We want a twisty puzzle for collectors who find colour cubes too easy: a regular icosahedron, the solid with twenty equal triangles, in one metallic colour with black lines between the pieces. It's solved by shape alone, so as near as possible every piece should have its own shape, and a scramble should wreck the outline. Buyers are adults and teenagers, and it lives indoors, on a desk or in the hands. Keep it within 105 mm across in any direction and under 250 g.

It has to feel good. A finger 40 mm from the centre should turn any part with no more than 3 N, yet nothing may drift when you hold it any way up or put it down. People will force turns when things aren't quite lined up, and then it should give and recover, not snap. No outer piece may come off at the 90 N pull of the toy standard EN 71-1. If one comes back too stiff or too loose, we want to put that right in five minutes without taking it apart.

We'll sell about 100 a year at around €90, so parts and labour should stay under €40 each. We're a small 3D-printing shop: there's no money for moulds, and one person puts everything together at a bench with hand tools.

# The design

**1. What the brief comes down to**

- Size and mass: 105 mm across at most, under 250 g.
- Turning: 3 N at 40 mm is 0.12 N m. I design for a stiff turn of 0.1 N m.
- Pull: 90 N on any outer piece. The narrowest piece is the worst case.
- A forced turn needs a sprung joint that opens and closes again.
- At 100 a year, eighteen moulds at even €2,000 each would add €360 to every puzzle in the first year. So the shapes are printed, and the hardware is standard.

**2. Few pieces and one screw**

A three-layer cube mechanism inside the solid would need 26 outer pieces and six sprung screws, all to be adjusted alike. That is too much bench time for €40.

I choose two halves that turn against each other on one screw. Each half carries half of a middle band and a half layer of wedges above and below it. When the bands line up, the layers turn as well. That makes 18 outer pieces: 2 bands, 8 edge wedges of 30° and 8 corner wedges of 60°. Unequal wedges make the outline jagged as soon as they are mixed.

**3. Making the shapes differ**

With the halves in line, each wedge would have a mirror twin on the opposite side, because the solid and the cuts are both symmetric about the centre. So the solved state has one half turned 90° about the screw. The cuts then run differently through each half. A solved puzzle lets only the slice turn, until the bands meet.

**4. How big**

The edge is 50 mm, which gives 95 mm across the points. A 55 mm edge would come to 104.6 mm, which leaves no margin for the play of the pieces, and it makes the solid a third larger to print. With a 45 mm edge the faces lie only 34 mm from the centre, and the hollow for the hidden core reaches 35.1 mm, so it would break through. At 50 mm, 2.7 mm of roof remains there.

Solid PLA would weigh 273 cm³ × 1.24 = 338 g, so the outer pieces get light infill, except in the wedges' feet.

**5. Wedges that slide under a lip**

The two core halves form a spool: a 16 mm post above and below, each with a 34 mm cap and a lip that hangs down 3 mm. Each wedge has a foot under the lip and a raised toe behind it. The lip overlaps the toe by 2.7 mm, with 0.3 mm of play. All feet have the same section, so any wedge runs in either layer and either half.

For 90 N outward on an edge wedge, the lip pushes on the toe about 4.5 mm above the middle of the foot. The foot is 6.9 × 5.6 mm there: 400 N mm / 36 mm³ plus 90 N / 39 mm² is about 13 MPa. Tipping adds to this. I estimate 20 MPa in all, against the 27 MPa I allow, about half the strength of PLA, still to be tested. An upward pull at the wedge's rim, up to 47 mm from the axis, is worse. The wedge then levers on the lip's outer edge, 17 mm out, where the foot is 8.6 × 5.6 mm: 90 N × 30 mm / 45 mm³ is 60 MPa, which is too much.

**6. A slice that holds, gives and recovers**

The spring has 0.6 mm wire, 5.5 mm outside diameter and 5 active coils, so its rate is about 2.2 N/mm. Pressed from 10 to 6 mm, it gives about 9 N and pushes the flat core faces together. At a friction of 0.3 and a mean radius of about 15 mm, the slice holds with 9 × 0.3 × 0.015 = 0.04 N m, or 1 N at the finger.

With closed ends the coils touch at 7 × 0.6 = 4.2 mm, so a forced turn can part the halves by 1.8 mm. The 3 mm spigot between them stays engaged by 1.2 mm.

A lock nut in a six-sided pocket keeps the setting. A 5 mm hole through the right band reaches the screw head for a PH1 driver, and a sticker covers it.

The washers need a 7.5 mm well. In the 11.8 mm thick middle of the core this leaves walls of 2.15 mm, which is why the band isn't thinner.

**7. Layers that don't drift**

A second screw along the layers' axis would lie in the slice plane and block the slice. Sprung balls in the band would push the wedges up and make steps on the faces. A magnet in the band pulls the wedge above it down instead.

There is one for each 30° of wedge and two in each band half, 28 in all, at 30 mm radius. I estimate the detent at 0.06 N m, or 1.5 N at the finger, against about 0.001 N m of imbalance.

Loose magnets are dangerous if swallowed. Each is glued into its seat and faced by a flat surface across a 0.2 mm gap. That surface reaches about 37 mm from the axis, so it covers the seats even in a scrambled puzzle.

**8. The metallic faces**

Brushed PET film, 0.2 mm thick, gives the metal look without painting. Most stickers are set in by 0.7 mm, which leaves a black line of 1.6 mm across a cut. Facets too small for film stay black.

**Making**

- *Core halves:* sintered PA12, dyed black. Filament printing would need support under the lips, right where the feet slide.
- *Wedges:* filament-printed PLA, sole on the bed. The hollow over the cap has a 45° roof, so it needs no support.
- *Bands:* filament-printed PLA, lying flat. The socket is open above and below, and its V grooves have 45° walls.
- *Outer rims of wedges and bands:* rounded at 0.4 mm. The cores have a 0.4 mm chamfer at the slice, to lead the feet across.
- *Stickers:* laser-cut film with round corners, 93 per puzzle.
- *Spring:* coiled from spring steel wire.
- *Bought:* M3 × 20 pan-head screw, M3 lock nut, two M3 washers, 28 magnets of 4 × 2 mm.

**Assembly**

1. Glue the magnets in: north outward in the wedges, south outward in the bands.
2. Slide the wedges into both core halves from the open slice face.
3. Put the nut in its pocket and bring the halves together.
4. Fit washer, spring, washer and screw from the right.
5. Glue the right band on its core, then the left.
6. Set the tension through the hole, then lay the stickers face by face.

**Check against the brief**

- *105 mm:* met, 95 mm. All turns are about the centre, so a scramble reaches no further.
- *250 g:* not shown yet. My 200 g is an estimate that hangs on the infill, which has to be fixed and the weights of all pieces added up.
- *Own shapes:* missed by one pair. Two left edge wedges are alike, which leaves 17 shapes for 18 pieces. The four left corner wedges also form two mirror pairs. Before release, all the cuts must be turned together by a few degrees about the left half's layers' axis. The angle that gives 18 shapes and keeps the driver's hole under one sticker has to be worked out, and it alters every outer piece, the stickers and the place of that hole.
- *3 N at 40 mm:* to be tested; estimated at 1 N for the slice and 1.5 N for a layer.
- *No drift:* to be tested; the estimated detent is far above the imbalance.
- *Forced turns:* to be tested; the halves can part by 1.8 mm.
- *90 N pull:* missed on paper for an upward pull at an edge wedge's rim, 60 MPa against 27 MPa. The feet must get thicker before release, and the roof over the hollow be worked out anew. Then to be tested, outward and upward on an edge wedge, and on the glued bands.
- *Five-minute adjustment:* to be timed for the slice, where it costs one sticker; missed for the layers, whose magnets can't be adjusted. Before release, the band magnets need a setting that can be reached from outside and keeps them captive. It has to be timed, and its parts and labour count towards the €40. The model that follows has neither this setting nor the turned cuts yet.
- *€40:* not costed; material, machine hours and bench time must be added up before release. Printing without moulds, one screw and standard hardware serve it. Laying 93 stickers works against it: at 10 s each, that is over 15 minutes.

Weak spots still open: the wedges have 0.5 mm of play along the layers' axis, so small steps can show on a solved face. That play must shrink as far as trial prints still turn freely. The thirteen smallest stickers are set in by only 0.25 to 0.5 mm, and the smallest of them reach on to the rounded rims, where they may lift; those must be set in further or left off.

design.py (build123d, millimetres) builds the pieces and their assembly, and ends with product, the parts list, where each made piece names the folder of its shop programs. Its other words: bodies: what moves as one, the first standing still; joins: how the copies of a body hold; joints: a tree, each at 0 in the pose drawn; after: joints that move first; holds_by: the pair that keeps a setting, or hand, or load; lifted: off the floor for this move; followers: pushed along until they touch; springs: their two ends; order: each copy with the way it comes from, and how far; show: about six seconds of the product at work; pushed: stays until it is moved on; yearly: how many are made in a year; spec: the ratings, loads, sizes and flows of such a product.

FILE: design.py
"""Ghost icosahedron: a twisty puzzle of two halves on one sprung screw, each with a band and two layers of wedges."""
from functools import cache
from math import atan, cos, degrees, radians, sin, sqrt

from build123d import *


# The solid and its cuts
EDGE = 50
BAND = 12  # between the two layer cuts
SLICE_HEADING = -45  # of the screw, about the upright
GHOST = 90  # the halves stand so far out of line when solved
CUTS = (-90, -60, 0, 30, 90)  # between the wedges, from the screw; repeated at the back
GAP = 0.2  # between the flat faces that slide
ROUND = 0.4  # on every rim
FAR = 2 * EDGE  # well outside the solid

# Stickers
FILM = 0.2
# From what breadth of facet on, how far its sticker is set in, and its corner radius; smaller facets stay bare
TRIMS = ((2.3, 0.7, 0.6), (1, 0.5, 0.3), (0.67, 0.25, 0.25))

# The spool that holds the wedges' feet
POST_R, CAP_R, LIP_W = 8, 17, 3
LIP_Z, CAP_Z, TOP_Z = 12, 15, 17.5
CROWN, CREST_Z = 13, 24  # the rise of the cap's cone, and where it is cut flat
TRACK_PLAY, LEAD_IN = 0.3, 0.4
# The tenon that carries a band
TENON_L, TENON_W, TONGUE, GLUE = 18, 34, 3, 0.1
# Detents: 4 x 2 N35 disc magnets, north outward in the wedges and south outward in the bands
STEP, MAGNET_R = 30, 30
MAGNET_D, MAGNET_H, SEAT_D, SEAT_H = 4, 2, 4.4, 2.3
# The slice's axle: ISO 7045 M3 screw, ISO 10511 nut and ISO 7089 washers
SPIGOT_D, SPIGOT_L, SPIGOT_PLAY = 9, 3, 0.3
BORE_D, WELL_D, POCKET_AF = 3.4, 7.5, 5.8
DRIVER_D = 5  # for the 4.5 blade of a PH1 driver
SPRING_SEAT, NUT_SEAT = 6, 2
SCREW_D, SCREW_L, HEAD_D, HEAD_H = 3, 20, 5.6, 2.4
NUT_AF, NUT_H, COLLAR_D, COLLAR_H = 5.5, 2.4, 5.2, 1.6
WASHER_D, WASHER_BORE, WASHER_T = 7, 3.2, 0.5
SPRING_D, WIRE, COILS, SPRING_FREE, SPRING_FITTED = 5.5, 0.6, 5, 10, 6

PHI = (1 + sqrt(5)) / 2
INRADIUS = EDGE * PHI**2 / sqrt(12)
DECK = (BAND - GAP) / 2  # the face on which the wedges slide
SPRING_X = SPRING_SEAT + WASHER_T
HEAD_X = SPRING_X + SPRING_FITTED + WASHER_T

# Each half is built about the puzzle's middle, with the screw along +X and the layers' axis along Z.
MIDDLE = Pos(0, 0, INRADIUS + FILM)
LYING = MIDDLE * Rot(degrees(atan(PHI**-2)), 0, 0)  # the solid on one face
LEFT = MIDDLE * Rot(0, 0, SLICE_HEADING + 180)
RIGHT = MIDDLE * Rot(0, 0, SLICE_HEADING) * Rot(GHOST, 0, 0)
HALVES = {"left": LEFT, "right": RIGHT}
LAYERS = {"upper": 1, "lower": -1}

# Outer pieces: half, layer (0 for the band), and the two cuts that bound each
BANDS = {f"Band {half}": (half, 0, CUTS[0], CUTS[-1]) for half in HALVES}
WEDGES = {f"{'Corner' if end - start == 60 else 'Edge'} {layer} {half} {'AB'[k // 2]}": (half, side, start, end)
          for half in HALVES for layer, side in LAYERS.items() for k, (start, end) in enumerate(zip(CUTS, CUTS[1:]))}
OUTER = BANDS | WEDGES


@cache
def icosahedron(half, less):
    size = EDGE / 2 * (1 - less / INRADIUS)
    corners = [p for a in (-size, size) for b in (-size * PHI, size * PHI) for p in ((a, 0, b), (0, b, a), (b, a, 0))]
    return HALVES[half].inverse() * LYING * ConvexPolyhedron(corners, align=Align.CENTER, mode=Mode.PRIVATE)


@cache
def blank(name, less=0):
    """What lies of the solid between a piece's cuts, with every face set back by less."""
    half, side, start, end = OUTER[name]
    back = GAP / 2 + less
    with BuildPart() as block:
        with BuildSketch(Plane.XY.offset(side * (BAND / 2 + back))):
            Polygon((0, 0), *[(FAR * cos(radians(a)), FAR * sin(radians(a))) for a in (start, (start + end) / 2, end)], align=None)
            offset(amount=-back, kind=Kind.INTERSECTION)
        extrude(amount=side * FAR if side else DECK - less, both=not side)
        add(icosahedron(half, less), mode=Mode.INTERSECT)
    return block.part


def spool_section(play=0, rise=CROWN):
    """Post, conical cap and hooked lip, above and below the band; with play and a steeper cone, their room in the wedges."""
    post, cap, hook = POST_R + play, CAP_R + play, CAP_R - LIP_W - play
    with BuildSketch() as section:
        Polygon((0, 0), (post, 0), (post, CAP_Z - play), (hook, CAP_Z - play), (hook, LIP_Z - play),
                (cap, LIP_Z - play), (cap, TOP_Z + play), (0, TOP_Z + play + rise), align=None)
        mirror(about=Plane.XZ)
    return section.sketch


def tenon_section(play=0):
    """A block as thick as the band, with a V tongue on each side."""
    with BuildSketch() as section:
        Rectangle(TENON_W, 2 * DECK)
        with Locations((-TENON_W / 2, 0), (TENON_W / 2, 0)):
            RegularPolygon(TONGUE, 4)
        if play:
            offset(amount=play, kind=Kind.INTERSECTION)
    return section.sketch


def magnet_seats(name):
    """One at every step of a wedge's sole, and one in each face of a band, where it centres the wedge next to the slice."""
    _, side, start, end = OUTER[name]
    sole = [(angle, side * (DECK + GAP), -side) for angle in range(start + STEP // 2, end, STEP)]
    deck = [(out * (CUTS[-1] - STEP / 2), out * DECK, out) for out in LAYERS.values()]
    return [Rot(0, 0, angle) * Plane((MAGNET_R, 0, z), z_dir=(0, 0, out)).location for angle, z, out in (sole if side else deck)]


def make_wedge(name):
    with BuildPart() as wedge:
        add(blank(name, ROUND))
        offset(amount=ROUND, kind=Kind.ARC)
        with BuildSketch(Plane.XZ):
            add(spool_section(TRACK_PLAY, rise=CAP_R + TRACK_PLAY))  # leaves the foot and its toe, under a 45 degree roof
        revolve(axis=Axis.Z, mode=Mode.SUBTRACT)
        with Locations(magnet_seats(name)):
            Hole(SEAT_D / 2, SEAT_H)
    return wedge.part


def make_band(name):
    with BuildPart() as band:
        add(blank(name, ROUND))
        offset(amount=ROUND, kind=Kind.ARC)
        with BuildSketch(Plane.YZ):
            add(tenon_section(GLUE))
        extrude(amount=TENON_L, mode=Mode.SUBTRACT)
        with Locations(magnet_seats(name)):
            Hole(SEAT_D / 2, SEAT_H)
        if name == "Band right":  # the tension is set through this hole, which a sticker covers
            with Locations(Plane.YZ):
                Hole(DRIVER_D / 2)
    return band.part


def core_half():
    with BuildPart() as core:
        with BuildSketch(Plane.XZ):
            add(spool_section())
            Rectangle(FAR, 2 * CREST_Z, mode=Mode.INTERSECT)
        revolve(axis=Axis.Z)
        split(bisect_by=Plane.YZ)
        with BuildSketch(Plane.YZ):
            add(tenon_section())
        extrude(amount=TENON_L)
        chamfer(core.faces().sort_by(Axis.X)[0].edges(), LEAD_IN)  # leads the feet from one half to the other
    return core.part


def make_nut_core():
    """The left half of the spool: its spigot is the slice's bearing, and its pocket keeps the nut from turning."""
    with BuildPart() as core:
        add(core_half())
        with BuildSketch(Plane.YZ):
            Circle((SPIGOT_D - SPIGOT_PLAY) / 2)
        extrude(amount=-SPIGOT_L)
        with BuildSketch(Plane.YZ.offset(NUT_SEAT)):
            RegularPolygon(POCKET_AF / 2, 6, major_radius=False)
        extrude(amount=TENON_L, mode=Mode.SUBTRACT)
        with Locations(Plane.YZ):
            Hole(BORE_D / 2)
    return core.part


def make_spring_core():
    """The right half of the spool: the spring in its well presses it on the left half, and that friction holds the slice."""
    with BuildPart() as core:
        add(core_half())
        with BuildSketch(Plane.YZ):
            Circle(SPIGOT_D / 2)
        extrude(amount=SPIGOT_L + GAP, mode=Mode.SUBTRACT)
        with Locations(Plane.YZ.offset(TENON_L)):
            CounterBoreHole(BORE_D / 2, WELL_D / 2, TENON_L - SPRING_SEAT)
    return core.part


def breadth(facet):
    """For a triangle, the radius of its inner circle."""
    return 2 * facet.area / facet.outer_wire().length


# Every outer facet that can carry a sticker: its piece and its face
FACETS = [(name, face) for name in OUTER for face in blank(name).faces().sort_by(SortBy.AREA, reverse=True)
          if abs(face.center().dot(face.normal_at()) - INRADIUS) < 0.01 and breadth(face) > TRIMS[-1][0]]
STICKERS = {f"Sticker {number}": facet for number, facet in enumerate(FACETS, 1)}


def facet_plane(name):
    face = STICKERS[name][1]
    return Plane(face.center(), face.edges().sort_by(SortBy.LENGTH)[-1].tangent_at(), face.normal_at())


def make_sticker(name):
    face = STICKERS[name][1]
    inset, corner = next(trim for least, *trim in TRIMS if breadth(face) > least)
    with BuildPart() as sticker:
        with BuildSketch():
            add(facet_plane(name).to_local_coords(face))
            offset(amount=-(inset + corner), kind=Kind.INTERSECTION)
            offset(amount=corner, kind=Kind.ARC)
        extrude(amount=FILM)
    return sticker.part


def tube(outer, bore, length):
    with BuildPart() as part:
        with BuildSketch():
            Circle(outer / 2)
            Circle(bore / 2, mode=Mode.SUBTRACT)
        extrude(amount=length)
    return part.part


def make_spring():
    return tube(SPRING_D, SPRING_D - 2 * WIRE, SPRING_FITTED)


def make_washer():
    return tube(WASHER_D, WASHER_BORE, WASHER_T)


def make_magnet():
    return Cylinder(MAGNET_D / 2, MAGNET_H, align=(Align.CENTER, Align.CENTER, Align.MIN))


def make_screw():
    with BuildPart() as screw:
        Cylinder(HEAD_D / 2, HEAD_H, align=(Align.CENTER, Align.CENTER, Align.MIN))
        fillet(screw.edges().sort_by(Axis.Z)[-1], HEAD_H / 2)
        Cylinder(SCREW_D / 2, SCREW_L, align=(Align.CENTER, Align.CENTER, Align.MAX))
    return screw.part


def make_nut():
    with BuildPart() as nut:
        with BuildSketch():
            RegularPolygon(NUT_AF / 2, 6, major_radius=False)
        extrude(amount=NUT_H)
        with BuildSketch(Plane.XY.offset(NUT_H)):
            Circle(COLLAR_D / 2)
        extrude(amount=COLLAR_H)
        Hole(SCREW_D / 2)
    return nut.part


def on_axle(half, x):
    return half * Plane.YZ.offset(x).location


def stuck(number):
    name = f"Sticker {number}"
    half = OUTER[STICKERS[name][0]][0]
    return HALVES[half] * facet_plane(name).location * make_sticker(name)


MAGNETS = [(name, HALVES[OUTER[name][0]] * seat * Pos(0, 0, GLUE - SEAT_H)) for name in OUTER for seat in magnet_seats(name)]

if __name__ == "__main__":
    washer, magnet = make_washer(), make_magnet()
    assembly = Compound(children=[
        LEFT * make_nut_core(),  # Nut core-1
        RIGHT * make_spring_core(),  # Spring core-1
        on_axle(LEFT, NUT_SEAT) * make_nut(),  # Lock nut-1
        on_axle(RIGHT, SPRING_SEAT) * washer,  # Washer-1
        on_axle(RIGHT, SPRING_X) * make_spring(),  # Spring-1
        on_axle(RIGHT, HEAD_X - WASHER_T) * washer,  # Washer-2
        on_axle(RIGHT, HEAD_X) * make_screw(),  # Screw-1
        LEFT * make_band("Band left"),  # Band left-1
        RIGHT * make_band("Band right"),  # Band right-1
        LEFT * make_wedge("Edge upper left A"),  # Edge upper left A-1
        LEFT * make_wedge("Corner upper left A"),  # Corner upper left A-1
        LEFT * make_wedge("Edge upper left B"),  # Edge upper left B-1
        LEFT * make_wedge("Corner upper left B"),  # Corner upper left B-1
        LEFT * make_wedge("Edge lower left A"),  # Edge lower left A-1
        LEFT * make_wedge("Corner lower left A"),  # Corner lower left A-1
        LEFT * make_wedge("Edge lower left B"),  # Edge lower left B-1
        LEFT * make_wedge("Corner lower left B"),  # Corner lower left B-1
        RIGHT * make_wedge("Edge upper right A"),  # Edge upper right A-1
        RIGHT * make_wedge("Corner upper right A"),  # Corner upper right A-1
        RIGHT * make_wedge("Edge upper right B"),  # Edge upper right B-1
        RIGHT * make_wedge("Corner upper right B"),  # Corner upper right B-1
        RIGHT * make_wedge("Edge lower right A"),  # Edge lower right A-1
        RIGHT * make_wedge("Corner lower right A"),  # Corner lower right A-1
        RIGHT * make_wedge("Edge lower right B"),  # Edge lower right B-1
        RIGHT * make_wedge("Corner lower right B"),  # Corner lower right B-1
        *[place * magnet for _, place in MAGNETS],  # Magnet
        stuck(1),  # Sticker 1-1
        stuck(2),  # Sticker 2-1
        stuck(3),  # Sticker 3-1
        stuck(4),  # Sticker 4-1
        stuck(5),  # Sticker 5-1
        stuck(6),  # Sticker 6-1
        stuck(7),  # Sticker 7-1
        stuck(8),  # Sticker 8-1
        stuck(9),  # Sticker 9-1
        stuck(10),  # Sticker 10-1
        stuck(11),  # Sticker 11-1
        stuck(12),  # Sticker 12-1
        stuck(13),  # Sticker 13-1
        stuck(14),  # Sticker 14-1
        stuck(15),  # Sticker 15-1
        stuck(16),  # Sticker 16-1
        stuck(17),  # Sticker 17-1
        stuck(18),  # Sticker 18-1
        stuck(19),  # Sticker 19-1
        stuck(20),  # Sticker 20-1
        stuck(21),  # Sticker 21-1
        stuck(22),  # Sticker 22-1
        stuck(23),  # Sticker 23-1
        stuck(24),  # Sticker 24-1
        stuck(25),  # Sticker 25-1
        stuck(26),  # Sticker 26-1
        stuck(27),  # Sticker 27-1
        stuck(28),  # Sticker 28-1
        stuck(29),  # Sticker 29-1
        stuck(30),  # Sticker 30-1
        stuck(31),  # Sticker 31-1
        stuck(32),  # Sticker 32-1
        stuck(33),  # Sticker 33-1
        stuck(34),  # Sticker 34-1
        stuck(35),  # Sticker 35-1
        stuck(36),  # Sticker 36-1
        stuck(37),  # Sticker 37-1
        stuck(38),  # Sticker 38-1
        stuck(39),  # Sticker 39-1
        stuck(40),  # Sticker 40-1
        stuck(41),  # Sticker 41-1
        stuck(42),  # Sticker 42-1
        stuck(43),  # Sticker 43-1
        stuck(44),  # Sticker 44-1
        stuck(45),  # Sticker 45-1
        stuck(46),  # Sticker 46-1
        stuck(47),  # Sticker 47-1
        stuck(48),  # Sticker 48-1
        stuck(49),  # Sticker 49-1
        stuck(50),  # Sticker 50-1
        stuck(51),  # Sticker 51-1
        stuck(52),  # Sticker 52-1
        stuck(53),  # Sticker 53-1
        stuck(54),  # Sticker 54-1
        stuck(55),  # Sticker 55-1
        stuck(56),  # Sticker 56-1
        stuck(57),  # Sticker 57-1
        stuck(58),  # Sticker 58-1
        stuck(59),  # Sticker 59-1
        stuck(60),  # Sticker 60-1
        stuck(61),  # Sticker 61-1
        stuck(62),  # Sticker 62-1
        stuck(63),  # Sticker 63-1
        stuck(64),  # Sticker 64-1
        stuck(65),  # Sticker 65-1
        stuck(66),  # Sticker 66-1
        stuck(67),  # Sticker 67-1
        stuck(68),  # Sticker 68-1
        stuck(69),  # Sticker 69-1
        stuck(70),  # Sticker 70-1
        stuck(71),  # Sticker 71-1
        stuck(72),  # Sticker 72-1
        stuck(73),  # Sticker 73-1
        stuck(74),  # Sticker 74-1
        stuck(75),  # Sticker 75-1
        stuck(76),  # Sticker 76-1
        stuck(77),  # Sticker 77-1
        stuck(78),  # Sticker 78-1
        stuck(79),  # Sticker 79-1
        stuck(80),  # Sticker 80-1
        stuck(81),  # Sticker 81-1
        stuck(82),  # Sticker 82-1
        stuck(83),  # Sticker 83-1
        stuck(84),  # Sticker 84-1
        stuck(85),  # Sticker 85-1
        stuck(86),  # Sticker 86-1
        stuck(87),  # Sticker 87-1
        stuck(88),  # Sticker 88-1
        stuck(89),  # Sticker 89-1
        stuck(90),  # Sticker 90-1
        stuck(91),  # Sticker 91-1
        stuck(92),  # Sticker 92-1
        stuck(93),  # Sticker 93-1
    ])


def way(place, direction):
    return (place * Pos(direction)).position - place.position


def magnets(piece):
    return {f"Magnet-{number}": place for number, (name, place) in enumerate(MAGNETS, 1) if name == piece}


def glued_to(piece):
    return [*magnets(piece), *[f"{name}-1" for name in STICKERS if STICKERS[name][0] == piece]]


def carried(*pieces):
    return [copy for piece in pieces for copy in (f"{piece}-1", *glued_to(piece))]


def wedges(half, side):
    return [name for name in WEDGES if WEDGES[name][:2] == (half, side)]


def detent(half, side):
    """A band's magnet, and the wedge's magnet that faces it."""
    band, place = list(magnets(f"Band {half}").items())[side < 0]
    return [band, *[copy for name in wedges(half, side) for copy, other in magnets(name).items() if (other.position - place.position).length < BAND]]


def fitting(piece, move):
    """The piece gets its magnets on the bench, and then goes in."""
    steps = [{"put": [copy], "from": way(place, (0, 0, 1)), "travel": 10} for copy, place in magnets(piece).items()]
    return [{"group": piece, "steps": [{"put": [f"{piece}-1"]}, *steps]}, {"put": [f"@{piece}"], "travel": EDGE, **move}]


def threading(half):
    """Each wedge enters its track at the slice face and slides round to its place."""
    axis, out = way(HALVES[half], (0, 0, 1)), way(HALVES[half], (-1, 0, 0))
    return [step for side in LAYERS.values() for name in wedges(half, side)
            for step in fitting(name, {"turn": {"at": CENTRE, "axis": axis, "angle": CUTS[-1] - WEDGES[name][2]}, "from": out})]


def sticking():
    """One face of the solid after the other."""
    normals = {name: way(HALVES[OUTER[piece][0]], face.normal_at()) for name, (piece, face) in STICKERS.items()}
    return [{"put": [f"{name}-1" for name in normals if normals[name].dot(out) > 0.99], "from": out, "travel": 10}
            for out in [way(LEFT, face.normal_at()) for face in icosahedron("left", 0).faces()]]


CENTRE = MIDDLE.position
TO_LEFT, TO_RIGHT = way(LEFT, (1, 0, 0)), way(RIGHT, (1, 0, 0))
IN_LINE = {"slice": -GHOST}

product = {
    "name": "Ghost icosahedron twisty puzzle",
    "yearly": 100,
    # The two left edges A are alike, as are some stickers, but each is listed by its place
    # The nylon is dyed black, and the stickers' metal is only a brushed coat on the film
    "pieces": {
        **{name: {"folder": name.lower().replace(" ", "_"), "material": material, "finish": finish}
           for names, material, finish in ((["Nut core", "Spring core"], "PA12", "black plastic"), (OUTER, "PLA", "black plastic"),
                                           (["Spring"], "spring steel", "steel"), (STICKERS, "PET", "brushed aluminium")) for name in names},
        "Screw": {"bought": f"ISO7045 M{SCREW_D}x{SCREW_L}"},
        "Lock nut": {"bought": f"ISO10511 M{SCREW_D}"},
        "Washer": {"bought": f"ISO7089 M{SCREW_D}"},
        "Magnet": {"bought": f"MAGNET {MAGNET_D}x{MAGNET_H}"},
    },
    # Each wedge is loose in its track, and any can be brought into either half or layer; here the four of a half layer move as one
    "bodies": {
        "left half": ["Nut core-1", *carried("Band left")],
        "right half": ["Spring core-1", "Washer-1", *carried("Band right")],
        **{f"{layer} {half}": carried(*wedges(half, side)) for half in HALVES for layer, side in LAYERS.items()},
    },
    "joins": [["Band left-1", "Nut core-1", "glue"], ["Band right-1", "Spring core-1", "glue"],
              *[[copy, f"{piece}-1", "glue"] for piece in OUTER for copy in glued_to(piece)]],
    "joints": [
        # A knock or a forced turn also parts the halves, by up to 1.8 until the coils close, and the spring draws them back
        {"name": "slice", "type": "hinge", "on": "left half", "moves": "right half", "at": CENTRE, "axis": TO_RIGHT,
         "holds_by": ["Spring core-1", "Nut core-1"], "lifted": True},
        # The magnets hold across a gap, and a band's holds whichever wedge comes over it
        # A layer turns as one ring, also with the slice a half turn further on, and the slice turns wherever cuts meet it
        *[{"name": f"{layer} {half}", "type": "hinge", "on": f"{half} half", "moves": f"{layer} {half}", "at": CENTRE,
           "axis": way(HALVES[half], (0, 0, 1)), "after": IN_LINE, "holds_by": detent(half, side), "lifted": True}
          for half in HALVES for layer, side in LAYERS.items()],
    ],
    # Any wedge pushes its neighbour, either way round; here the left ones push the right ones one way
    "followers": [{"joint": f"{layer} right", "between": [f"Edge {layer} right A-1", f"Corner {layer} left B-1"], "pushed": True} for layer in LAYERS],
    "springs": [{"copy": "Spring-1", "from": ["right half", on_axle(RIGHT, SPRING_X).position],
                 "to": ["left half", on_axle(RIGHT, SPRING_X + SPRING_FITTED).position]}],
    "order": [
        {"put": ["Nut core-1"]}, *threading("left"),
        {"put": ["Lock nut-1"], "from": TO_LEFT, "travel": EDGE},
        {"group": "right", "steps": [{"put": ["Spring core-1"]}, *threading("right")]},
        *[{"put": [name], "from": TO_RIGHT, "travel": EDGE} for name in ("@right", "Washer-1", "Spring-1", "Washer-2", "Screw-1")],
        *fitting("Band right", {"from": TO_RIGHT}), *fitting("Band left", {"from": TO_LEFT}),
        *sticking(),
    ],
    "show": [{"move": move, "seconds": 0.9} for move in (IN_LINE, {"upper left": 120}, {"lower left": 150}, {"upper left": 360},
                                                         {"lower left": 360}, {"slice": -GHOST - 180}, {"slice": -360})],
    # The loads are the torque of a stiff turn, and the 90 N pull of the toy standard EN 71-1 on an edge wedge
    "spec": {"grams": 200, "loads": [{"joint": "slice", "newton_metres": 0.1}, {"on": "Edge upper left B-1", "newtons": 90, "way": TO_LEFT}]},
}
